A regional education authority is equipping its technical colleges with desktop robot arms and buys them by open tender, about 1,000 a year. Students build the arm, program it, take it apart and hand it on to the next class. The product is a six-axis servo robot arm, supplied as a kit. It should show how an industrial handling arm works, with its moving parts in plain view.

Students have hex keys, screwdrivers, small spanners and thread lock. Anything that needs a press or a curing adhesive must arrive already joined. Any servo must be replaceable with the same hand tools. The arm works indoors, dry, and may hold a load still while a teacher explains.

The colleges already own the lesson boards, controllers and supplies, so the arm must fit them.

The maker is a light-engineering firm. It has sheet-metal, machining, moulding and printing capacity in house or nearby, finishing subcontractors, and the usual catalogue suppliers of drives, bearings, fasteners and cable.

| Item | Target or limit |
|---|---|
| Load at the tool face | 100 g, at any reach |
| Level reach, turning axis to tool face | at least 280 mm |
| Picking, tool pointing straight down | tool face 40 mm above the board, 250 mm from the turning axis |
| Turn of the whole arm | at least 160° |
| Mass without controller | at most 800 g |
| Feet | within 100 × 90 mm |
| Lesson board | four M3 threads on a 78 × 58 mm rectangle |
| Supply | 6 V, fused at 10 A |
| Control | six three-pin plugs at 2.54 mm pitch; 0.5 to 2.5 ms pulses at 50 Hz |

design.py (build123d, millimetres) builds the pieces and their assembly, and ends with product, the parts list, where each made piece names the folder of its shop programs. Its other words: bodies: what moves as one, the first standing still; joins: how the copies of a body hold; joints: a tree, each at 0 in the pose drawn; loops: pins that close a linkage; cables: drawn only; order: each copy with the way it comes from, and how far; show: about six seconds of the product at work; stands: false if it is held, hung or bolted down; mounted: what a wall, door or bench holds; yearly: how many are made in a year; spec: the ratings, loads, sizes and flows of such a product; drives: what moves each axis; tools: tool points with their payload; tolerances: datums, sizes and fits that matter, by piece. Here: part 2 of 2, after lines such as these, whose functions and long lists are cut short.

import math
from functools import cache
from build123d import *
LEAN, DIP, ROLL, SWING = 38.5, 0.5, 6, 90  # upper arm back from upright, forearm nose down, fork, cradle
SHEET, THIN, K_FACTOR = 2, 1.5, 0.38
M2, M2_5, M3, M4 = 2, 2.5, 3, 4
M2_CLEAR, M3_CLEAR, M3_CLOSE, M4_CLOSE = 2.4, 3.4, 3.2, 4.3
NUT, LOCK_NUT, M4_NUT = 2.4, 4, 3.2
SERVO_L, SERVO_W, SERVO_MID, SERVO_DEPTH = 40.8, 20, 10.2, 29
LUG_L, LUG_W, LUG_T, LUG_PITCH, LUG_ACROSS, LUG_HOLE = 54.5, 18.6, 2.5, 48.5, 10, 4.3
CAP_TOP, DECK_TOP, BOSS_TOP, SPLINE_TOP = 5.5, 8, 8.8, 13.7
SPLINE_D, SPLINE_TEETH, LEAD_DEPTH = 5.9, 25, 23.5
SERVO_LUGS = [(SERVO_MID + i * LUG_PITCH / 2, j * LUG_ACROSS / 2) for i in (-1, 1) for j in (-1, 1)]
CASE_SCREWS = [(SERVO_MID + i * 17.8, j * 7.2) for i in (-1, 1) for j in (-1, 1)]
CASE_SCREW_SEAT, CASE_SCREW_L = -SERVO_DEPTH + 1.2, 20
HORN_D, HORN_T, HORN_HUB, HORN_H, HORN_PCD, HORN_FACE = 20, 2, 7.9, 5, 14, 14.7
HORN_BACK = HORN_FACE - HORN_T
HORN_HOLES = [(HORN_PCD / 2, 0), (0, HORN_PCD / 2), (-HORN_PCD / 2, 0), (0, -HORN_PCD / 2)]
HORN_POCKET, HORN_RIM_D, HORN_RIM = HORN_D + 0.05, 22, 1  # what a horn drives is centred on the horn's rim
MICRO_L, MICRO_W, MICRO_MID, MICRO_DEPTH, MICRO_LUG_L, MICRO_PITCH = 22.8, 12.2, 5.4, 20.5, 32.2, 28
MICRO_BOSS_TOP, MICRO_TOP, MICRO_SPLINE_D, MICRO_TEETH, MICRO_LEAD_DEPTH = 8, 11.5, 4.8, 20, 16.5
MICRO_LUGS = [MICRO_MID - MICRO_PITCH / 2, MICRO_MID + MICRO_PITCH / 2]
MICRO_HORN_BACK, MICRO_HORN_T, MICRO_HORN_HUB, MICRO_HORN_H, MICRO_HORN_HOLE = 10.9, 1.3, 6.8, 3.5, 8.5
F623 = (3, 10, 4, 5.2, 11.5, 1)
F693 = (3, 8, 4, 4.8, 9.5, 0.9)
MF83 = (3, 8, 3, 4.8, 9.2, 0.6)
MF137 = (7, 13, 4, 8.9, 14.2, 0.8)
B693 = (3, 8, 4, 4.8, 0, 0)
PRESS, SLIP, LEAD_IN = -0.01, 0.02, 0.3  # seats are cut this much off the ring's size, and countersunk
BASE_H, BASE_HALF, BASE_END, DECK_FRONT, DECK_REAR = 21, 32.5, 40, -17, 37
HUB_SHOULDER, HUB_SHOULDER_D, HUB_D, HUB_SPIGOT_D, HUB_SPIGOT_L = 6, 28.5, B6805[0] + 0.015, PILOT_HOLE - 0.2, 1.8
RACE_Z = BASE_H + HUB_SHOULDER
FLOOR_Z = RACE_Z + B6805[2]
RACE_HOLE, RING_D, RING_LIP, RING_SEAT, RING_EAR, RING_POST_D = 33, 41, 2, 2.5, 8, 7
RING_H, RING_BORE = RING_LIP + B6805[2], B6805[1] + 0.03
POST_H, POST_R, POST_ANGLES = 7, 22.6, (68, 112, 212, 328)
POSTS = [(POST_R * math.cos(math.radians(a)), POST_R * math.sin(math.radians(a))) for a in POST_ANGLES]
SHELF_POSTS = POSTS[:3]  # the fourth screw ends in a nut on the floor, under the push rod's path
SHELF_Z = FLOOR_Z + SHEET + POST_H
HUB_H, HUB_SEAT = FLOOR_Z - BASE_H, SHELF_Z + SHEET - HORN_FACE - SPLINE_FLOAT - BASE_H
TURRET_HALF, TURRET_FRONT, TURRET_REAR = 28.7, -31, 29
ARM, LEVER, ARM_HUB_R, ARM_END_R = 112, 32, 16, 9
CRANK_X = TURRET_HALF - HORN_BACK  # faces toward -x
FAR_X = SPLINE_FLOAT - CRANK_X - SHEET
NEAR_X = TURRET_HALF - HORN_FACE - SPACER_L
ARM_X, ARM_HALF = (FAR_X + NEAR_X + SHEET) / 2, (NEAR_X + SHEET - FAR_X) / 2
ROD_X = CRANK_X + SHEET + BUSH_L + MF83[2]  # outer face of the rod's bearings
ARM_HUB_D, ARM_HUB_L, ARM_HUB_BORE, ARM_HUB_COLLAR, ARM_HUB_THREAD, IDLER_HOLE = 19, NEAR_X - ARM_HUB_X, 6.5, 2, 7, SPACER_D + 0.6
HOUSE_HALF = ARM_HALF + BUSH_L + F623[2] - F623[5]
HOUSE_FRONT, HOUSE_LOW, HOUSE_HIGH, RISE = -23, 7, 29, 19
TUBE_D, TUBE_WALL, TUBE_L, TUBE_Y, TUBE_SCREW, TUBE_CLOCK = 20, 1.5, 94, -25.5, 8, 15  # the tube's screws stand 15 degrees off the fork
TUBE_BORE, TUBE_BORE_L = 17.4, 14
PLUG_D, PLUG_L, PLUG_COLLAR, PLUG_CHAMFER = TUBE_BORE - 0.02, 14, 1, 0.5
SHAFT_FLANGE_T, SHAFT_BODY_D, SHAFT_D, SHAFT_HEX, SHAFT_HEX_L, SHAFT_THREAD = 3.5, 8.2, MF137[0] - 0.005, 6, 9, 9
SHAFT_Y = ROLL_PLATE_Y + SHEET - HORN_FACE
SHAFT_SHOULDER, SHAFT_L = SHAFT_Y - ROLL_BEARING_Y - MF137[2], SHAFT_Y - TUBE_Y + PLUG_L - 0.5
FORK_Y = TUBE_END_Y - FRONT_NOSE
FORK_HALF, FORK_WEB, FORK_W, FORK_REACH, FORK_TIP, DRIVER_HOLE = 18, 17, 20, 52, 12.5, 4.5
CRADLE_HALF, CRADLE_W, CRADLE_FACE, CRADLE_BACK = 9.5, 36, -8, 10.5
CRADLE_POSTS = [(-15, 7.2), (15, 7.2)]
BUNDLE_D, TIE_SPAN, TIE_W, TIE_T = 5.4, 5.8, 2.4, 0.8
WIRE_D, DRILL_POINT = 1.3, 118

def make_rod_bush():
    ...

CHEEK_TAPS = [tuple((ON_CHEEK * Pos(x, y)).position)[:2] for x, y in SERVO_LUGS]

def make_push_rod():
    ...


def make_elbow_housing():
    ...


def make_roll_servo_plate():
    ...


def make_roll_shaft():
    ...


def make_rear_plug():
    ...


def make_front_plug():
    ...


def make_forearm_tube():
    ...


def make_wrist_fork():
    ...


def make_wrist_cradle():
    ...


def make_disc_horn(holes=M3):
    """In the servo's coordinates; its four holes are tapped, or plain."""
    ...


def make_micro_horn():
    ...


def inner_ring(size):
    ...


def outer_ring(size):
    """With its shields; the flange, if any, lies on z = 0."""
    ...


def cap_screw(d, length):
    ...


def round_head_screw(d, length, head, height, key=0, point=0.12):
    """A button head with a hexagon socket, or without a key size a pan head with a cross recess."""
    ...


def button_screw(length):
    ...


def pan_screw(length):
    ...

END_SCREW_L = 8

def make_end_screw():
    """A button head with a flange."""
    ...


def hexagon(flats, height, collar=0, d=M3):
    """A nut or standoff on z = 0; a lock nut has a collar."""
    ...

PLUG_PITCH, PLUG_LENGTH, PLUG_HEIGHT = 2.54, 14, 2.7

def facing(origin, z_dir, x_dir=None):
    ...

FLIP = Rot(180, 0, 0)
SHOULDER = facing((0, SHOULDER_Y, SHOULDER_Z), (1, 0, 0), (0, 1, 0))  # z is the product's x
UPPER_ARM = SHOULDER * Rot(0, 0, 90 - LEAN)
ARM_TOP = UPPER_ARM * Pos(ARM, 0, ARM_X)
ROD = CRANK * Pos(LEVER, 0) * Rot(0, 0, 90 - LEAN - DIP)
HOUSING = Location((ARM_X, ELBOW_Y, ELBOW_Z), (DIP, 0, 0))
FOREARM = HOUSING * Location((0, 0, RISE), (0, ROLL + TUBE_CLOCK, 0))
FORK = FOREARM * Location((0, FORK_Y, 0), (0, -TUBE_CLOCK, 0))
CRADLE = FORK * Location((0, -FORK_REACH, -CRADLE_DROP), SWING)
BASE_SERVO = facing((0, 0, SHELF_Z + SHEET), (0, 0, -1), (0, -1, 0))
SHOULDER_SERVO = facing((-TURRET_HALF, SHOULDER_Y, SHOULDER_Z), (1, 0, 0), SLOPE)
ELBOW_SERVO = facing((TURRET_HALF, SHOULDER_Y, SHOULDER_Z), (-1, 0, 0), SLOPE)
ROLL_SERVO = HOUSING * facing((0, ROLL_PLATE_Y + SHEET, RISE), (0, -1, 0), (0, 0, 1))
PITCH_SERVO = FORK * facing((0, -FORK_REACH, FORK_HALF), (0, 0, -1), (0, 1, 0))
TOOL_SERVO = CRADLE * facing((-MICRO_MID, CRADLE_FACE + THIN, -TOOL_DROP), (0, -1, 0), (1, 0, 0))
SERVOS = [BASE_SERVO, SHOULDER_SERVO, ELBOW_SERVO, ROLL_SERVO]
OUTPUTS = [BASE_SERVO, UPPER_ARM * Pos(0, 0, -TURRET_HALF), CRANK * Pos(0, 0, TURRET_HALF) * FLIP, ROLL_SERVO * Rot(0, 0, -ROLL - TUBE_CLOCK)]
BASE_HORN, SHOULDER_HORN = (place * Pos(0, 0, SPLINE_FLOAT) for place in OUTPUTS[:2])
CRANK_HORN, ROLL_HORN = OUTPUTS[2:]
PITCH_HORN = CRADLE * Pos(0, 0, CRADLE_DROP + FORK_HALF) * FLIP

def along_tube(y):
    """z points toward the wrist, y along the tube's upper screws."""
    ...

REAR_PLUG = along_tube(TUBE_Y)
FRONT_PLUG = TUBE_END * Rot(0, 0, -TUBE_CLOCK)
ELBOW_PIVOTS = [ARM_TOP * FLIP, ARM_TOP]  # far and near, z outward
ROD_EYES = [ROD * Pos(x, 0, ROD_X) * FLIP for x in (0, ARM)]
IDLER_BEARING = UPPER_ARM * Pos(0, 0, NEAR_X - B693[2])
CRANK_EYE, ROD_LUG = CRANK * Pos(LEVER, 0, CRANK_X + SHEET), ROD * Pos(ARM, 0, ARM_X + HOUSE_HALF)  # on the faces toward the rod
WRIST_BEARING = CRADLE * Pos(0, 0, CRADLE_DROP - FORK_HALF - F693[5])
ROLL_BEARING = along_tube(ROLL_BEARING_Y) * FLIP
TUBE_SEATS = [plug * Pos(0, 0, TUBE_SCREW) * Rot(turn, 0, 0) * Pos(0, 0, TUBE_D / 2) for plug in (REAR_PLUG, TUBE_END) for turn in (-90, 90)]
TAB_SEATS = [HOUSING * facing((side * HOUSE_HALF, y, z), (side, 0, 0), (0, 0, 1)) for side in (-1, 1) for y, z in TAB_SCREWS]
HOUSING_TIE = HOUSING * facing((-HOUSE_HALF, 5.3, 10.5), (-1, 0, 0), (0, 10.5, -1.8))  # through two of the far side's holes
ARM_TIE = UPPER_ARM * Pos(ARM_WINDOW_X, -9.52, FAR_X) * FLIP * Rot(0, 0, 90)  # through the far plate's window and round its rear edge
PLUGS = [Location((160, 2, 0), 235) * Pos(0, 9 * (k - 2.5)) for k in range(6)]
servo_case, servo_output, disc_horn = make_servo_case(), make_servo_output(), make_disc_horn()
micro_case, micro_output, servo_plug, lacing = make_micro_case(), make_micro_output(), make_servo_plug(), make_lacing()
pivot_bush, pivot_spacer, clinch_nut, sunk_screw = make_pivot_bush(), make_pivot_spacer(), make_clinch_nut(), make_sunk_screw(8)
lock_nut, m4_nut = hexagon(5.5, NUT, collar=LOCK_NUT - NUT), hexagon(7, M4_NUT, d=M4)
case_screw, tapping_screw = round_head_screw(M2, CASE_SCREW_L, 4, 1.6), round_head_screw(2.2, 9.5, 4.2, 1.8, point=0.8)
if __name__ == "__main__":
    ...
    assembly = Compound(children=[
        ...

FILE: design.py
        ROD * Pos(0, 0, ROD_X - MF83[5] - SHEET) * make_push_rod(),  # Push rod-1
        HOUSING * make_elbow_housing(),  # Elbow housing-1
        HOUSING * make_roll_servo_plate(),  # Roll servo plate-1
        along_tube(SHAFT_Y) * make_roll_shaft(),  # Roll shaft-1
        REAR_PLUG * make_rear_plug(),  # Rear tube plug-1
        FRONT_PLUG * make_front_plug(),  # Front tube plug-1
        REAR_PLUG * Pos(0, 0, PLUG_COLLAR) * make_forearm_tube(),  # Forearm tube-1
        FORK * make_wrist_fork(),  # Wrist fork-1
        CRADLE * make_wrist_cradle(),  # Wrist cradle-1
        *[place * Pos(0, 0, ARM_HALF) * pivot_bush for place in ELBOW_PIVOTS],  # Pivot bush
        CRANK_EYE * pivot_bush,  # Pivot bush-3
        ROD_LUG * make_rod_bush(),  # Rod bush-1
        IDLER_BEARING * Pos(0, 0, B693[2]) * pivot_spacer,  # Pivot spacer-1
        WRIST_BEARING * Pos(0, 0, F693[2]) * pivot_spacer,  # Pivot spacer-2
        *[place * servo_case for place in SERVOS],  # Servo case
        *[place * servo_output for place in OUTPUTS],  # Servo output
        *[place * disc_horn for place in (BASE_HORN, CRANK_HORN, ROLL_HORN)],  # Disc horn
        SHOULDER_HORN * make_disc_horn(M3_CLOSE),  # Shoulder horn-1
        *[place * Pos(x, y, CASE_SCREW_SEAT) * FLIP * case_screw for place in SERVOS for x, y in CASE_SCREWS],  # Case screw
        *[place * micro_case for place in (PITCH_SERVO, TOOL_SERVO)],  # Micro servo case
        *[place * micro_output for place in (PITCH_HORN, TOOL_SERVO)],  # Micro servo output
        PITCH_HORN * make_micro_horn(),  # Micro horn-1
        *[place * Pos(0, 0, HOUSE_HALF + F623[5]) * FLIP * inner_ring(F623) for place in ELBOW_PIVOTS],  # Elbow bearing inner ring
        *[place * Pos(0, 0, HOUSE_HALF + F623[5]) * FLIP * outer_ring(F623) for place in ELBOW_PIVOTS],  # Elbow bearing outer ring
        *[place * inner_ring(MF83) for place in ROD_EYES],  # Rod bearing inner ring
        *[place * outer_ring(MF83) for place in ROD_EYES],  # Rod bearing outer ring
        IDLER_BEARING * inner_ring(B693),  # Idler bearing inner ring-1
        IDLER_BEARING * outer_ring(B693),  # Idler bearing outer ring-1
        WRIST_BEARING * inner_ring(F693),  # Wrist bearing inner ring-1
        WRIST_BEARING * outer_ring(F693),  # Wrist bearing outer ring-1
        ROLL_BEARING * inner_ring(MF137),  # Roll bearing inner ring-1
        ROLL_BEARING * outer_ring(MF137),  # Roll bearing outer ring-1
        *[Pos(x, y, FLOOR_Z + SHEET) * hexagon(4.7, POST_H) for x, y in SHELF_POSTS],  # Turret standoff
        *[CRADLE * Pos(x, y, THIN - CRADLE_HALF) * hexagon(4.7, 2 * (CRADLE_HALF - THIN)) for x, y in CRADLE_POSTS],  # Cradle standoff
        *[place * Pos(0, 0, -SHEET) * FLIP * clinch_nut for place in (CRANK_EYE, ROD_LUG)],  # Clinch nut
        CRADLE * Pos(0, 0, -CRADLE_HALF) * FLIP * clinch_nut,  # Clinch nut-3
        *[Pos(x, y, BASE_H + HUB_SEAT + HORN_T) * pan_screw(22) for x, y in HORN_HOLES],  # Hub screw
        *[Pos(x, y, BASE_H - SHEET) * FLIP * lock_nut for x, y in HORN_HOLES],  # Lock nut
        *[place * Pos(0, 0, ARM_HALF - SHEET) * FLIP * lock_nut for place in ELBOW_PIVOTS],  # Lock nut
        *[place * Pos(0, 0, HOUSE_HALF + F623[5]) * cap_screw(M3, 12) for place in ELBOW_PIVOTS],  # Elbow screw
        *[Pos(x, y, RACE_Z - RING_LIP) * FLIP * cap_screw(M3, 14) for x, y in POSTS],  # Ring screw, thread lock
        Pos(*POSTS[3], FLOOR_Z + SHEET) * hexagon(5.5, NUT),  # Nut-1
        *[Pos(x, y, SHELF_Z + SHEET) * cap_screw(M3, 5) for x, y in SHELF_POSTS],  # Standoff screw, thread lock
        *[BASE_SERVO * Pos(x, y, -LUG_T) * FLIP * cap_screw(M4, 10) for x, y in SERVO_LUGS],  # Base servo screw, thread lock
        *[BASE_SERVO * Location((x, y, SHEET), 30) * m4_nut for x, y in SERVO_LUGS],  # Nut M4
        *[place * Pos(x, y, -LUG_T) * FLIP * cap_screw(M4, 6) for place in SERVOS[1:] for x, y in SERVO_LUGS],  # Servo screw, thread lock
        *[along_tube(SHAFT_Y) * Pos(x, y, SHAFT_FLANGE_T) * cap_screw(M3, 6) for x, y in HORN_HOLES],  # Screw M3x6, thread lock
        *[place * cap_screw(M3, 6) for place in TUBE_SEATS],  # Screw M3x6, thread lock
        ROLL_HORN * Pos(0, 0, HORN_FACE) * button_screw(6),  # Horn centre screw, thread lock-1
        *[CRANK_HORN * Pos(x, y, HORN_BACK - SHEET) * FLIP * button_screw(4) for x, y in HORN_HOLES],  # Horn screw, thread lock
        *[SHOULDER_HORN * Pos(x, y, HORN_BACK - SHEET) * FLIP * button_screw(10) for x, y in HORN_HOLES],  # Arm screw, thread lock
        *[UPPER_ARM * Pos(x, y, NEAR_X + SHEET) * sunk_screw for x, y in HORN_HOLES],  # Sunk screw, thread lock
        IDLER_BEARING * FLIP * cap_screw(M3, 14),  # Idler screw, thread lock-1
        ROD_EYES[0] * FLIP * button_screw(8),  # Crank pin screw, thread lock-1
        *[place * FLIP * cap_screw(M3, 10) for place in (ROD_EYES[1], WRIST_BEARING)],  # Pivot screw, thread lock
        REAR_PLUG * Pos(0, 0, PLUG_L) * make_end_screw(),  # End screw, thread lock-1
        along_tube(FORK_Y - SHEET) * cap_screw(M3, 12),  # Fork screw, thread lock-1
        *[place * button_screw(6) for place in TAB_SEATS],  # Housing screw, thread lock
        *[CRADLE * facing((x, y, side * CRADLE_HALF), (0, 0, side)) * button_screw(6) for x, y in CRADLE_POSTS for side in (-1, 1)],  # Cradle screw, thread lock
        *[CRADLE * Pos(side * MICRO_HORN_HOLE, 0, CRADLE_HALF) * round_head_screw(M2, 3, 4, 1.6) for side in (-1, 1)],  # Micro horn screw, thread lock
        PITCH_HORN * Pos(0, 0, MICRO_HORN_BACK + MICRO_HORN_T) * round_head_screw(M2_5, 5, 4.7, 1.4, 1.5),  # Micro centre screw-1
        *[place * Pos(x, 0, t) * tapping_screw for place, t in ((PITCH_SERVO, SHEET), (TOOL_SERVO, THIN)) for x in MICRO_LUGS],  # Tapping screw
        *[place * lacing for place in (HOUSING_TIE, ARM_TIE)],  # Lacing
        *[place * servo_plug for place in PLUGS],  # Servo plug
    ])


# ---------------------------------------------------------------- product

def copies(name, *numbers):
    return [f"{name}-{n}" for n in numbers]


def four(name, group):
    """The group-th set of four copies."""
    return copies(name, *range(4 * group - 3, 4 * group + 1))


def locked(name):
    return f"{name}, thread lock"


def at(place, x=0, y=0, z=0):
    return [round(v, 4) for v in (place * Pos(x, y, z)).position]


def way(place, x=0, y=0, z=1):
    return [round(v, 6) for v in (place * Pos(x, y, z)).position - place.position]


def made(folder, material="aluminium 5052-H32", finish="#1b1b20 anodised aluminium", **more):
    return {"folder": folder, "material": material, "finish": finish, **more}


def thread(d, start, end, male=False):
    return {"male": male, "d": d, "pitch": {M2: 0.4, M2_5: 0.45, M3: 0.5, M4: 0.7}[d], "from": list(start), "to": list(end)}


def plated(screw):
    return {"bought": screw, "finish": "zinc steel"}


def blackened(screw):
    return {"bought": screw, "finish": "blackened steel"}


def bearing(name, bought, grams):
    return {f"{name} {ring} ring": {"bought": bought, "material": "bearing steel 100Cr6", "finish": "steel", "grams": round(grams * share, 2)}
            for ring, share in (("inner", 0.3), ("outer", 0.7))}


def standoff(length, grams):
    return {"bought": f"brass hexagon standoff M3x{length:g}, female", "material": "brass C360", "finish": "brass", "grams": grams,
            "threads": [thread(M3, (0, 0, 0), (0, 0, length))]}


SERVO = "standard digital servo 6 V, 1.47 N m, metal gears, two ball bearings, potentiometer"
MICRO_SERVO = "MG90S micro servo 6 V, 0.27 N m, metal gears, potentiometer"

pieces = {
    "Base": made("base"),
    "Bearing hub": made("bearing_hub", "aluminium 6061-T6"),
    "Bearing ring": made("bearing_ring", "aluminium 6061-T6"),
    "Turret": made("turret", threads=[thread(M4, (s * TURRET_HALF, y, z), (s * (TURRET_HALF - SHEET), y, z)) for s in (-1, 1) for y, z in CHEEK_TAPS]),
    "Base servo plate": made("base_servo_plate"),
    "Upper arm plate": made("upper_arm_plate"),
    "Idler arm plate": made("idler_arm_plate"),
    "Arm hub": made("arm_hub", "aluminium 6061-T6"),
    "Crank": made("crank"),
    "Push rod": made("push_rod"),
    "Elbow housing": made("elbow_housing"),
    "Roll servo plate": made("roll_servo_plate"),
    "Roll shaft": made("roll_shaft", "aluminium 6061-T6"),
    "Rear tube plug": made("rear_plug", "aluminium 6061-T6"),
    "Front tube plug": made("front_plug", "aluminium 6061-T6"),
    "Forearm tube": made("forearm_tube", "aluminium 6063-T6"),
    "Wrist fork": made("wrist_fork"),
    "Wrist cradle": made("wrist_cradle"),
    "Pivot spacer": made("pivot_spacer", "aluminium 6061-T6"),
    "Pivot bush": made("pivot_bush", "aluminium 6061-T6"),
    "Rod bush": made("rod_bush", "aluminium 6061-T6"),
    # a standard servo weighs 55 g and a micro servo 13.6 g, shared out over their pieces
    "Servo case": {"bought": SERVO, "material": "PA6-GF30", "finish": "#202024 plastic", "grams": 49.6,
                   "threads": [thread(M2, (x, y, CASE_SCREW_SEAT), (x, y, CASE_SCREW_SEAT + CASE_SCREW_L + 1)) for x, y in CASE_SCREWS]},
    "Servo output": {"bought": SERVO, "material": "brass C360", "finish": "brass", "grams": 3,
                     "threads": [thread(M3, (0, 0, SPLINE_TOP), (0, 0, SPLINE_TOP - 7))]},
    "Micro servo case": {"bought": MICRO_SERVO, "material": "PC", "finish": "#3b3638 plastic", "grams": 12.8},
    "Micro servo output": {"bought": MICRO_SERVO, "material": "aluminium 6061-T6", "finish": "aluminium", "grams": 0.8,
                           "threads": [thread(M2_5, (0, 0, MICRO_TOP), (0, 0, MICRO_TOP - 6))]},
    "Disc horn": {"bought": "disc horn 25T, 20 mm, 4 x M3", "material": "aluminium 6061-T6", "finish": "#1b1b20 anodised aluminium", "grams": 2,
                  "threads": [thread(M3, (x, y, HORN_BACK), (x, y, HORN_FACE)) for x, y in HORN_HOLES]},
    "Shoulder horn": {"bought": "disc horn 25T, 20 mm, 4 x 3.2 plain", "material": "aluminium 6061-T6", "finish": "#1b1b20 anodised aluminium", "grams": 2},
    "Micro horn": {"bought": "double arm horn 20T, 2 x M2", "material": "aluminium 6061-T6", "finish": "#1b1b20 anodised aluminium", "grams": 0.5,
                   "threads": [thread(M2, (s * MICRO_HORN_HOLE, 0, MICRO_HORN_BACK), (s * MICRO_HORN_HOLE, 0, MICRO_HORN_BACK + MICRO_HORN_T)) for s in (-1, 1)]},
    **bearing("Base bearing", "BEARING 6805", 22),
    **bearing("Elbow bearing", "flanged ball bearing F623ZZ", 1.8),
    **bearing("Rod bearing", "flanged ball bearing MF83ZZ", 0.7),
    **bearing("Idler bearing", "ball bearing 693ZZ", 0.8),
    **bearing("Wrist bearing", "flanged ball bearing F693ZZ", 0.9),
    **bearing("Roll bearing", "flanged ball bearing MF137ZZ", 2.2),
    "Turret standoff": standoff(POST_H, 0.8),
    "Cradle standoff": standoff(2 * (CRADLE_HALF - THIN), 1.8),
    "Clinch nut": {"bought": "CLINCH M3"},
    "Case screw": {"bought": "ISO7045 M2x20"},
    "Hub screw": plated("ISO7045 M3x22"),
    "Elbow screw": plated("ISO4762 M3x12"),
    locked("Ring screw"): plated("ISO4762 M3x14"),
    locked("Standoff screw"): plated("ISO4762 M3x5"),  # it ends 1 mm short of the ring screw in the same standoff
    locked("Base servo screw"): plated("ISO4762 M4x10"),
    locked("Servo screw"): plated("ISO4762 M4x6"),
    locked("Screw M3x6"): plated("ISO4762 M3x6"),
    locked("Pivot screw"): plated("ISO4762 M3x10"),
    locked("Fork screw"): plated("ISO4762 M3x12"),
    locked("Horn screw"): blackened("ISO7380 M3x4"),
    locked("Horn centre screw"): blackened("ISO7380 M3x6"),
    locked("Arm screw"): blackened("ISO7380 M3x10"),
    locked("Sunk screw"): blackened("ISO10642 M3x8"),
    locked("Idler screw"): plated("ISO4762 M3x14"),
    locked("Crank pin screw"): plated("ISO7380 M3x8"),
    locked("Housing screw"): plated("ISO7380 M3x6"),
    locked("Cradle screw"): blackened("ISO7380 M3x6"),
    locked("Micro horn screw"): plated("ISO7045 M2x3"),
    locked("End screw"): {"bought": "flanged button head screw ISO 7380-2, M4 x 8", "material": "bolt steel 23MnB4", "finish": "zinc steel", "grams": 1.4,
                          "threads": [thread(M4, (0, 0, 0), (0, 0, -END_SCREW_L), True)]},
    "Micro centre screw": plated("ISO7380 M2.5x5"),  # left dry: thread lock would crack the servo's case
    "Tapping screw": {"bought": "TAPPING 2.2x9.5"},
    "Nut": {"bought": "ISO4032 M3"},
    "Nut M4": blackened("ISO4032 M4"),
    "Lock nut": {"bought": "ISO10511 M3"},
    "Lacing": {"bought": "nylon lacing cord 0.8 mm, cut to 200 mm, ends sealed", "material": "PA6", "finish": "black plastic", "grams": 0.1, "flexible": True},
    "Servo plug": {"bought": "JR servo plug, 3 pins at 2.54, 3 A", "material": "PA6", "finish": "black plastic", "grams": 0.5},
}

RING_SCREW, BASE_SERVO_SCREW, SERVO_SCREW, SCREW, PIVOT_SCREW = map(locked, ("Ring screw", "Base servo screw", "Servo screw", "Screw M3x6", "Pivot screw"))
HORN_SCREW, ARM_SCREW, SUNK_SCREW, HOUSING_SCREW, CRADLE_SCREW = map(locked, ("Horn screw", "Arm screw", "Sunk screw", "Housing screw", "Cradle screw"))
FORK_SCREW, IDLER_SCREW, CRANK_PIN, END_SCREW, CENTRE_SCREW = (
    locked(name) + "-1" for name in ("Fork screw", "Idler screw", "Crank pin screw", "End screw", "Horn centre screw"))
MICRO_HORN_SCREWS = copies(locked("Micro horn screw"), 1, 2)
TURRET_STANDOFFS, STANDOFF_SCREWS = copies("Turret standoff", 1, 2, 3), copies(locked("Standoff screw"), 1, 2, 3)

bodies = {
    "base": ["Base-1"],
    "turret": ["Turret-1", "Bearing ring-1", "Base bearing outer ring-1", "Base servo plate-1", *copies("Servo case", 1, 2, 3), *TURRET_STANDOFFS,
               *four(RING_SCREW, 1), "Nut-1", *STANDOFF_SCREWS, *four(BASE_SERVO_SCREW, 1), *four("Nut M4", 1),
               *four(SERVO_SCREW, 1), *four(SERVO_SCREW, 2), *copies("Case screw", *range(1, 13))],
    "upper arm": ["Upper arm plate-1", "Idler arm plate-1", "Arm hub-1", "Servo output-2", "Shoulder horn-1", *four(ARM_SCREW, 1), *four(SUNK_SCREW, 1),
                  "Idler bearing outer ring-1", *copies("Elbow screw", 1, 2), *copies("Pivot bush", 1, 2), *copies("Lock nut", 5, 6),
                  *copies("Elbow bearing inner ring", 1, 2), "Lacing-2"],
    "crank": ["Crank-1", "Servo output-3", "Disc horn-2", *four(HORN_SCREW, 1), IDLER_SCREW, "Pivot spacer-1", "Idler bearing inner ring-1",
              "Clinch nut-1", "Pivot bush-3", CRANK_PIN, "Rod bearing inner ring-1"],
    "rod": ["Push rod-1", *copies("Rod bearing outer ring", 1, 2)],
    "elbow housing": ["Elbow housing-1", "Roll servo plate-1", "Servo case-4", *four("Case screw", 4), *four(SERVO_SCREW, 3), *four(HOUSING_SCREW, 1),
                      *copies("Elbow bearing outer ring", 1, 2), "Roll bearing outer ring-1", "Clinch nut-2", "Rod bush-1", *copies(PIVOT_SCREW, 1),
                      "Rod bearing inner ring-2", "Lacing-1"],
    "forearm": ["Forearm tube-1", "Servo output-4", "Disc horn-3", CENTRE_SCREW, "Roll shaft-1", *four(SCREW, 1), "Roll bearing inner ring-1",
                "Rear tube plug-1", END_SCREW, "Front tube plug-1", *four(SCREW, 2), FORK_SCREW,
                "Wrist fork-1", "Wrist bearing outer ring-1", "Micro servo case-1", *copies("Tapping screw", 1, 2)],
    "wrist": ["Wrist cradle-1", "Micro servo output-1", "Micro horn-1", *MICRO_HORN_SCREWS, "Micro centre screw-1", "Micro servo case-2",
              *copies("Tapping screw", 3, 4), *copies("Cradle standoff", 1, 2), *four(CRADLE_SCREW, 1), "Clinch nut-3", "Pivot spacer-2",
              *copies(PIVOT_SCREW, 2), "Wrist bearing inner ring-1"],
    "tool": ["Micro servo output-2"],
}

ACROSS, UP, DOWN = [1, 0, 0], [0, 0, 1], [0, 0, -1]
FAR, NEAR = [-1, 0, 0], ACROSS
AHEAD, ASTERN = way(HOUSING, 0, -1, 0), way(HOUSING, 0, 1, 0)


def hinge(name, on, moves, where, axis, span=None):
    return {"name": name, "type": "hinge", "on": on, "moves": moves, "at": where, "axis": axis, **({"range": span} if span else {})}


# Ranges are each servo's travel, but the elbow's, which ends 2 degrees before the rod meets its servo's gear deck at the worst angle of the shoulder.
# The roll horn sits one tooth off the middle, so that the forearm can turn past the 90 degrees at which the pitch axis is level.
# The controller also keeps shoulder + elbow, the crank's angle, within -70 to 110, and the arm off the table and the turret
joints = [
    hinge("base", "base", "turret", [0, 0, FLOOR_Z], UP, [-90, 90]),
    hinge("shoulder", "turret", "upper arm", at(SHOULDER, z=FAR_X), ACROSS, [LEAN - 90, LEAN + 90]),
    hinge("elbow", "upper arm", "elbow housing", at(ARM_TOP), ACROSS, [-77.5, 25]),
    hinge("forearm roll", "elbow housing", "forearm", at(ROLL_BEARING), ASTERN, [360 / SPLINE_TEETH - 90 - ROLL, 360 / SPLINE_TEETH + 90 - ROLL]),
    hinge("wrist pitch", "forearm", "wrist", at(CRADLE), way(CRADLE), [-90 - SWING, 90 - SWING]),
    hinge("tool roll", "wrist", "tool", at(TOOL_SERVO, z=MICRO_BOSS_TOP), way(TOOL_SERVO), [-90, 90]),
    hinge("crank", "turret", "crank", at(SHOULDER, z=CRANK_X), ACROSS),
    hinge("crank pin", "crank", "rod", at(ROD_EYES[0]), ACROSS),
]


def put(names, source=None, travel=20):
    return {"put": [names] if isinstance(names, str) else names, **({"from": source, "travel": travel} if source else {})}


def rings(name, n):
    return [f"{name} inner ring-{n}", f"{name} outer ring-{n}"]


def lug_screws(names, servo):
    """The two beside the lead come in under its grommet, which a straight 3 mm blade passes."""
    return [{"put": names[:2], "path": [way(servo, z=-11), way(servo, -20, 0, 0)]}, put(names[2:], way(servo, z=-1), 30)]


def servo_unit(n):
    return {"group": f"servo {n}", "steps": [put([f"Servo case-{n}", f"Servo output-{n}"]), put(four("Case screw", n), way(SERVOS[n - 1], z=-1), 30)]}


order = [
    *[servo_unit(n) for n in (1, 2, 3, 4)],  # the servos come assembled, and are centred before their horns go on
    {"group": "hub", "steps": [put("Bearing hub-1"), put(rings("Base bearing", 1), UP), put("Disc horn-1", UP), put(four("Hub screw", 1), UP, 40)]},
    {"group": "turntable", "steps": [
        put("Bearing ring-1"), put("@hub", UP, 40), put("Turret-1", UP), put(four(RING_SCREW, 1), DOWN), put(TURRET_STANDOFFS, UP), put("Nut-1", UP)]},
    {"group": "base drive", "steps": [
        put("Base servo plate-1"), put("@servo 1", UP), *lug_screws(four(BASE_SERVO_SCREW, 1), BASE_SERVO), put(four("Nut M4", 1), DOWN)]},
    put("Base-1"), put("@turntable", UP, 30), put(four("Lock nut", 1), DOWN, 12),
    put("@base drive", UP, 70), put(STANDOFF_SCREWS, UP, 70),  # the spline centres the plate before it is screwed down
    {"group": "rod", "steps": [put("Push rod-1"), put(rings("Rod bearing", 1), NEAR), put(rings("Rod bearing", 2), NEAR)]},
    {"group": "linkage", "steps": [
        put("Crank-1"), put("Clinch nut-1", FAR), put("Pivot bush-3", NEAR), put("Disc horn-2", FAR), put(four(HORN_SCREW, 1), NEAR),
        put("@rod", NEAR), put(CRANK_PIN, NEAR)]},
    {"group": "near plate", "steps": [
        put("Arm hub-1"), put(rings("Idler bearing", 1), NEAR), put("Idler arm plate-1", NEAR), put(four(SUNK_SCREW, 1), NEAR),
        put("Pivot bush-2", NEAR), put("Pivot spacer-1", NEAR)]},  # the spacer lies in the plate's hole
    {"group": "far plate", "steps": [put("Upper arm plate-1"), put("Pivot bush-1", FAR), put("Shoulder horn-1", NEAR)]},
    # The shoulder is built from the near side; its screws are driven straight through the far cheek's window, and the far servo goes in last
    put("@servo 3", NEAR, 30), *lug_screws(four(SERVO_SCREW, 2), ELBOW_SERVO),
    {"put": ["@linkage"], "path": [[-4.8, 0, 0], [0, -30, 50]]}, {"put": ["@near plate"], "path": [[-0.5, 0, 0], [0, -30, 50]]}, put(IDLER_SCREW, FAR, 70),
    {"put": ["@far plate"], "path": [[-1.5, 0, 0], [0, -30, 50]]}, put(four(ARM_SCREW, 1), FAR, 40),
    put("@servo 2", FAR, 30), *lug_screws(four(SERVO_SCREW, 1), SHOULDER_SERVO),
    {"group": "roll drive", "steps": [
        put("Roll servo plate-1"), put("@servo 4", ASTERN), *lug_screws(four(SERVO_SCREW, 3), ROLL_SERVO), put("Disc horn-3", AHEAD),  # one tooth off the middle, toward the near side
        put(CENTRE_SCREW, AHEAD), put("Roll shaft-1", AHEAD), put(four(SCREW, 1), AHEAD, 60)]},
    {"group": "elbow", "steps": [
        put("Elbow housing-1"), {"put": ["Clinch nut-2"], "path": [[-4, 0, 0], [0, 0, -30]]}, put("Rod bush-1", NEAR),
        put(rings("Elbow bearing", 1), FAR), put(rings("Elbow bearing", 2), NEAR), put(rings("Roll bearing", 1), AHEAD),
        put("@roll drive", ASTERN, 100), put("Rear tube plug-1", AHEAD), put(END_SCREW, AHEAD),
        put(copies(HOUSING_SCREW, 1, 2), FAR), put(copies(HOUSING_SCREW, 3, 4), NEAR)]},  # last, when the bearing has set the servo's plate
    put("@elbow", UP, 40), put("Elbow screw-1", FAR), put("Elbow screw-2", NEAR),  # the plates spring to the housing's width on the bushes' chamfers
    {"put": ["Lock nut-5"], "path": [[7, 0, 0], [0, 0, -30]]}, {"put": ["Lock nut-6"], "path": [[-7, 0, 0], [0, 0, -30]]}, put(copies(PIVOT_SCREW, 1), NEAR),
    put("Forearm tube-1", AHEAD), put(copies(SCREW, 5), way(FOREARM)), put(copies(SCREW, 6), way(FOREARM, z=-1)),
    {"group": "cradle", "steps": [
        put("Wrist cradle-1"), put("Clinch nut-3", way(CRADLE, z=-1)),
        {"put": ["Micro horn-1"], "path": [way(CRADLE, z=-5), way(CRADLE, 0, 30, 0)]}, put(MICRO_HORN_SCREWS, way(CRADLE)),
        put("Cradle standoff-2", way(CRADLE, 0, 1, 0)), put(copies(CRADLE_SCREW, 3), way(CRADLE, z=-1)), put(copies(CRADLE_SCREW, 4), way(CRADLE))]},
    {"group": "idle pivot", "steps": [put(copies(PIVOT_SCREW, 2)), put(rings("Wrist bearing", 1), way(CRADLE)), put("Pivot spacer-2", way(CRADLE))]},
    {"group": "wrist", "steps": [
        put("Wrist fork-1"), put("Front tube plug-1", ASTERN), put(FORK_SCREW, AHEAD, 70),
        put(["Micro servo case-1", "Micro servo output-1"], way(CRADLE)), put(copies("Tapping screw", 1, 2), way(CRADLE, z=-1), 50),
        {"put": ["@cradle"], "path": [way(CRADLE, z=-2.9), way(FORK, 40, 0, 0)]},
        {"put": ["Micro centre screw-1"], "path": [way(CRADLE, z=-7), way(CRADLE, 0, 30, 0)]},  # a straight 1.5 mm blade passes through the clinch nut
        {"put": ["Micro servo case-2", "Micro servo output-2"], "path": [way(CRADLE, 0, 8.3, 0), way(CRADLE, -4, 0, 0), way(CRADLE, 0, 30, 0)]},
        put(copies("Tapping screw", 3, 4), way(CRADLE, 0, -1, 0)), put("Cradle standoff-1", way(CRADLE, 0, 1, 0)),
        put(copies(CRADLE_SCREW, 1), way(CRADLE, z=-1)), put(copies(CRADLE_SCREW, 2), way(CRADLE)), put("@idle pivot", way(CRADLE, z=-1))]},
    put("@wrist", AHEAD), put(copies(SCREW, 7), way(FOREARM)), put(copies(SCREW, 8), way(FOREARM, z=-1)),
    {"put": copies("Lacing", 1, 2), "in_place": "tied"},
    put(copies("Servo plug", *range(1, 7)), UP),  # they come crimped on their leads, which are wrapped last
]

# Electrics. The controller and its fused, switched supply stand on the bench; the arm ends in six keyed plugs.
# Rail: 6 V, fused at 10 A in the bench supply. A standard servo stalls at about 2.5 A and a micro servo at 0.7 A, on 22 AWG and 3 A plugs.
# Each lead is brown (0 V), red (6 V) and orange (0.5 to 2.5 ms at 50 Hz for 180 degrees, 1.5 ms at the middle),
# and reaches the H-bridge and potentiometer in its servo:
#   channel 1, Servo plug-1: base, Servo case-1          channel 4, Servo plug-4: forearm roll, Servo case-4
#   channel 2, Servo plug-2: shoulder, Servo case-2      channel 5, Servo plug-5: wrist pitch, Micro servo case-1
#   channel 3, Servo plug-3: elbow, Servo case-3         channel 6, Servo plug-6: tool roll, Micro servo case-2
# There are no brakes, fans or outside sensors; the supply's switch is the stop, and the arm sags when it opens.
WIRES = ["#4a2a1c plastic", "#d42a1e plastic", "#f0a020 plastic"]
WIRE_PITCH = WIRE_D + 0.1
WRAP = "#e6d2d0 plastic"


def on(body, *points, place=Location()):
    return [(body, Vector(at(place, *point))) for point in points]


def headings(route):
    points = [p for _, p in route]
    legs = [(b - a).normalized() for a, b in zip(points, points[1:])]
    return [legs[0], *[(a + b).normalized() for a, b in zip(legs, legs[1:])], legs[-1]]


def stations(route, shifts=None):
    shifts = shifts or [Vector()] * len(route)
    return [[body, [round(v, 2) for v in p + shift], [round(v, 3) for v in h]] for (body, p), h, shift in zip(route, headings(route), shifts)]


def ribbon(route, across, wire):
    """One of three wires that lie side by side."""
    across, shifts = Vector(across), []
    for heading in headings(route):
        across = (across - heading * across.dot(heading)).normalized()
        shifts.append(across * (wire - 1) * WIRE_PITCH)
    return stations(route, shifts)


def bundled(route, across, up):
    """One wire of a bundle, so many pitches off its middle."""
    side, shifts = Vector(1, 0, 0), []
    for heading in headings(route):
        side = (side - heading * side.dot(heading)).normalized()
        shifts.append((side * across + heading.cross(side) * up) * WIRE_PITCH)
    return stations(route, shifts)


def in_trunk(core):
    """Six wires lie in the trunk's inner ring, twelve in its outer."""
    radius, angle = (1, 60 * core) if core < 6 else (2, 30 * core + 15)
    return bundled(TRUNK, radius * math.cos(math.radians(angle)), radius * math.sin(math.radians(angle)))


def through_tie(body, tie, way_on):
    return on(body, *[(0, way_on * y, BUNDLE_D / 2) for y in (-TIE_W, TIE_W)], place=tie)


def leaves(body, servo, x, depth):
    return on(body, (x + 0.5, 0, -depth), (x - 1.5, 0, -depth), place=servo)


GROMMET, MICRO_END = SERVO_MID - SERVO_L / 2 - 4.5, MICRO_MID - MICRO_L / 2
# The harness is tied to the housing and to the upper arm, and hangs free between. Free lengths, and what each joint's whole range needs:
#   wrist pitch 57 for 39, roll 233 for at most 210, elbow 66 for 61 (the roll servo's lead 139 for 121), shoulder 161 for 145, base 290 for 244.
TRUNK = on("turret", (5, 46, 88), (13, 51, 80)) + on("base", (77, 70, 42), (107, 81, 24), (130, 93, 10), (152, 103, 4.5),
                                                     (182, 100, 3.8), (200, 76, 3.8), (196, 52, 3.8), (181, 32, 3.8))
ALONG_TUBE = on("forearm", (-20, -126, 193), (-20, -107, 184)) + on("elbow housing", (-21, -52, 171), (-26, -10, 179))
PAST_ELBOW = (on("elbow housing", (-26, 8, 189), (-25, 24, 193), (-24.5, 34, 187)) + through_tie("elbow housing", HOUSING_TIE, 1)
              + on("elbow housing", (-27, 35.5, 165)) + on("upper arm", (-31, 25, 145), (-21.5, 11, 127)) + through_tie("upper arm", ARM_TIE, 1))
SERVICE_LOOP = (on("upper arm", (-20.5, -5, 106))  # it hangs between the far cheek and the base servo
                + on("turret", (-21, -12, 86), (-20, -14, 68), (-20, -11, 55), (-20, 0, 49.5), (-20, 11, 54), (-21, 14, 66), (-20, 15, 79), (-13, 23, 90), (-3, 36, 93)))
ARM_BUNDLE = ALONG_TUBE + PAST_ELBOW + SERVICE_LOOP

LEADS = [
    (BASE_SERVO, leaves("turret", BASE_SERVO, GROMMET, LEAD_DEPTH)
     + on("turret", (0, 20.5, 71), (0, 22, 75), (-1, 20, 79.5), (-2, 14, 81.5), (-4, 0, 81), (-5, -10, 80.5), (-5, -15, 82), (-5, -17, 86.5),
          (-5, -15, 91), (-5, -9, 92.5), (-4, 8, 92), (0, 34, 92))),
    (SHOULDER_SERVO, leaves("turret", SHOULDER_SERVO, GROMMET, LEAD_DEPTH)
     + on("turret", (-52, -54, 93.5), (-51, -52.5, 98), (-49, -47, 101), (-44, -31, 101), (-30, 13, 92), (-9, 36, 93))),
    (ELBOW_SERVO, leaves("turret", ELBOW_SERVO, GROMMET, LEAD_DEPTH)
     + on("turret", (53, -54.3, 93.5), (54, -52.5, 98), (53.5, -46, 100), (45, -27, 97), (27, 8, 95), (8, 34, 94))),
    (ROLL_SERVO, leaves("elbow housing", ROLL_SERVO, GROMMET, LEAD_DEPTH) + on("elbow housing", (-11, 76, 151))
     + on("upper arm", (-19, 68, 131), (-12, 54, 117), (-5, 46, 102), (-9, 32, 95), (-22, 12, 96), (-22, -5, 96))),
    (PITCH_SERVO, leaves("forearm", PITCH_SERVO, MICRO_END, MICRO_LEAD_DEPTH)
     + on("forearm", (0, -62, 32.5), (-1, -62.5, 29), (-4, -62, 25), (-9, -60, 22.5), (-13, -55, 21), (-15.5, -47, 19), place=FORK)),
    (TOOL_SERVO, leaves("wrist", TOOL_SERVO, MICRO_END, MICRO_LEAD_DEPTH)
     + on("wrist", (-16.3, 11.8, -0.4), (-17.8, 15.5, 2.5), (-17, 18.2, 6.5), (-13.5, 19.5, 10.5), place=CRADLE)),
]


def wire_route(lead, wire):
    """The wrist's two leads run down the arm in a wrap, which the roll servo's lead joins at the service loop."""
    servo, route = LEADS[lead]
    wrapped = {3: SERVICE_LOOP[1:], 4: ARM_BUNDLE, 5: ARM_BUNDLE}.get(lead)
    tail = on("base", (-10, 0, PLUG_HEIGHT / 2), (1, 0, PLUG_HEIGHT / 2), place=PLUGS[lead])
    return (ribbon(route, way(servo, 0, 1, 0), wire) + (bundled(wrapped, lead - 4, wire - 1) if wrapped else [])
            + in_trunk(3 * (5 - lead) + wire) + ribbon(tail, way(PLUGS[lead], 0, 1, 0), wire))


cables = [
    *[{"d": WIRE_D, "finish": colour, "through": wire_route(lead, wire)} for lead in range(6) for wire, colour in enumerate(WIRES)],
    {"d": BUNDLE_D, "finish": WRAP, "through": stations(ARM_BUNDLE)},
    {"d": 7.4, "finish": WRAP, "through": stations(TRUNK)},
    {"d": 7.8, "finish": "black plastic", "through": stations(on("base", (109, 82, 22.7), (125, 90.4, 13)))},  # the extensions' couplings
]


def seats(face, *middles):
    """Reamed bearing seats, from the face that their flanges stop on."""
    return {"general": "ISO 2768-mK", "datums": [face], "features": [{"at": middle, "size": "JS6", "position": 0.2, "ra": 0.8} for middle in middles]}


def turned(face, *fits):
    """Fitting diameters, each a point on it and its size."""
    return {"general": "ISO 2768-mK", "datums": [face], "features": [{"at": point, "size": size} for point, size in fits]}


tolerances = {
    "Push rod": seats([ARM / 2, 0, SHEET], [0, 0, SHEET / 2], [ARM, 0, SHEET / 2]),
    "Elbow housing": seats([HOUSE_HALF, -8, 5], *[[s * (HOUSE_HALF - SHEET / 2), 0, 0] for s in (-1, 1)], [0, HOUSE_FRONT + SHEET / 2, RISE]),
    "Wrist fork": seats([0, -40, -FORK_HALF], [0, -FORK_REACH, SHEET / 2 - FORK_HALF]),
    "Bearing ring": turned([0, RACE_HOLE / 2 + 1, RING_LIP], ([RING_BORE / 2, 0, RING_LIP + 1], "H7")),
    "Bearing hub": turned([13.4, 0, HUB_SHOULDER], ([HUB_D / 2, 0, HUB_SHOULDER + 3], "js6"), ([HORN_POCKET / 2, 0, HUB_SEAT + 1], "JS8")),
    "Arm hub": turned([6, 6, ARM_HUB_L], ([(B693[1] + PRESS) / 2, 0, ARM_HUB_L - 2], "JS6")),
    "Roll shaft": turned([6, 6, 0], ([SHAFT_D / 2, 0, SHAFT_SHOULDER + 2], "js6")),
    "Rear tube plug": turned([6, 0, 0], ([MF137[0] / 2, 0, 2], "H7"), ([PLUG_D / 2, 0, 4], "h7")),
    "Front tube plug": turned([6, 0, 0], ([PLUG_D / 2, 0, 4], "h7")),
    "Forearm tube": turned([TUBE_D / 2 - 0.4, 0, 0], *[([TUBE_BORE / 2, 0, z], "H7") for z in (3, TUBE_L - 3)]),
}

STANDARD_DRIVE, MICRO_DRIVE = {"rated": 0.73, "peak": 1.47, "speed": 460}, {"rated": 0.14, "peak": 0.27, "speed": 670}  # rated: half of stall

product = {
    "name": "Six-axis desktop servo robot arm",
    "yearly": 1000,
    "pieces": pieces,
    "bodies": bodies,
    "joins": [  # the bearings' light press is backed by retaining compound, and the three nuts are clinched
        ["Base bearing inner ring-1", "Bearing hub-1", "press"], ["Base bearing outer ring-1", "Bearing ring-1", "glue"],
        ["Elbow bearing outer ring-1", "Elbow housing-1", "press"], ["Elbow bearing outer ring-2", "Elbow housing-1", "press"],
        ["Roll bearing outer ring-1", "Elbow housing-1", "press"], ["Rod bearing outer ring-1", "Push rod-1", "press"],
        ["Rod bearing outer ring-2", "Push rod-1", "press"], ["Idler bearing outer ring-1", "Arm hub-1", "press"],
        ["Pivot bush-1", "Upper arm plate-1", "press"], ["Pivot bush-2", "Idler arm plate-1", "press"],
        ["Pivot bush-3", "Crank-1", "press"], ["Rod bush-1", "Elbow housing-1", "press"],
        ["Clinch nut-1", "Crank-1", "press"], ["Clinch nut-2", "Elbow housing-1", "press"], ["Clinch nut-3", "Wrist cradle-1", "press"],
        ["Lacing-1", "Elbow housing-1", "tie"], ["Lacing-2", "Upper arm plate-1", "tie"],
    ],
    "joints": joints,
    "loops": [{"between": ["rod", "elbow housing"], "at": at(ROD_EYES[1]), "axis": ACROSS},
              {"between": ["upper arm", "crank"], "at": at(IDLER_BEARING), "axis": ACROSS}],
    "drives": [
        {"joint": "base", "by": ["Servo case-1", "Servo output-1"], **STANDARD_DRIVE},
        {"joint": "shoulder", "by": ["Servo case-2", "Servo output-2"], **STANDARD_DRIVE},
        # this servo stands on the turret and turns the crank, which tilts the forearm 1 : 1 through the rod
        {"joint": "elbow", "by": ["Servo case-3", "Servo output-3"], "with": "shoulder", **STANDARD_DRIVE},
        {"joint": "forearm roll", "by": ["Servo case-4", "Servo output-4"], **STANDARD_DRIVE},
        {"joint": "wrist pitch", "by": ["Micro servo case-1", "Micro servo output-1"], **MICRO_DRIVE},
        {"joint": "tool roll", "by": ["Micro servo case-2", "Micro servo output-2"], **MICRO_DRIVE},
    ],
    "tools": [{"on": "Micro servo output-2", "at": at(TOOL_SERVO, z=MICRO_TOP), "payload_kg": 0.1}],
    "cables": cables,
    "tolerances": tolerances,
    "order": order,
    "show": [
        {"move": {"forearm roll": 80, "wrist pitch": -90}, "seconds": 1},
        {"move": {"base": -50, "shoulder": 55, "elbow": -25, "wrist pitch": -28}, "seconds": 1.5},
        {"move": {"shoulder": 25, "elbow": -30, "tool roll": 80}, "seconds": 1},
        {"move": {"base": 50, "shoulder": 55, "elbow": -25, "tool roll": -80}, "seconds": 1.5},
        {"move": {"base": 0, "shoulder": 0, "elbow": 0, "forearm roll": 0, "wrist pitch": 0, "tool roll": 0}, "seconds": 1.5},
    ],
    "stands": False,
    "mounted": ["Base-1"],
    "spec": {"grams": 690, "volts": 6},
}
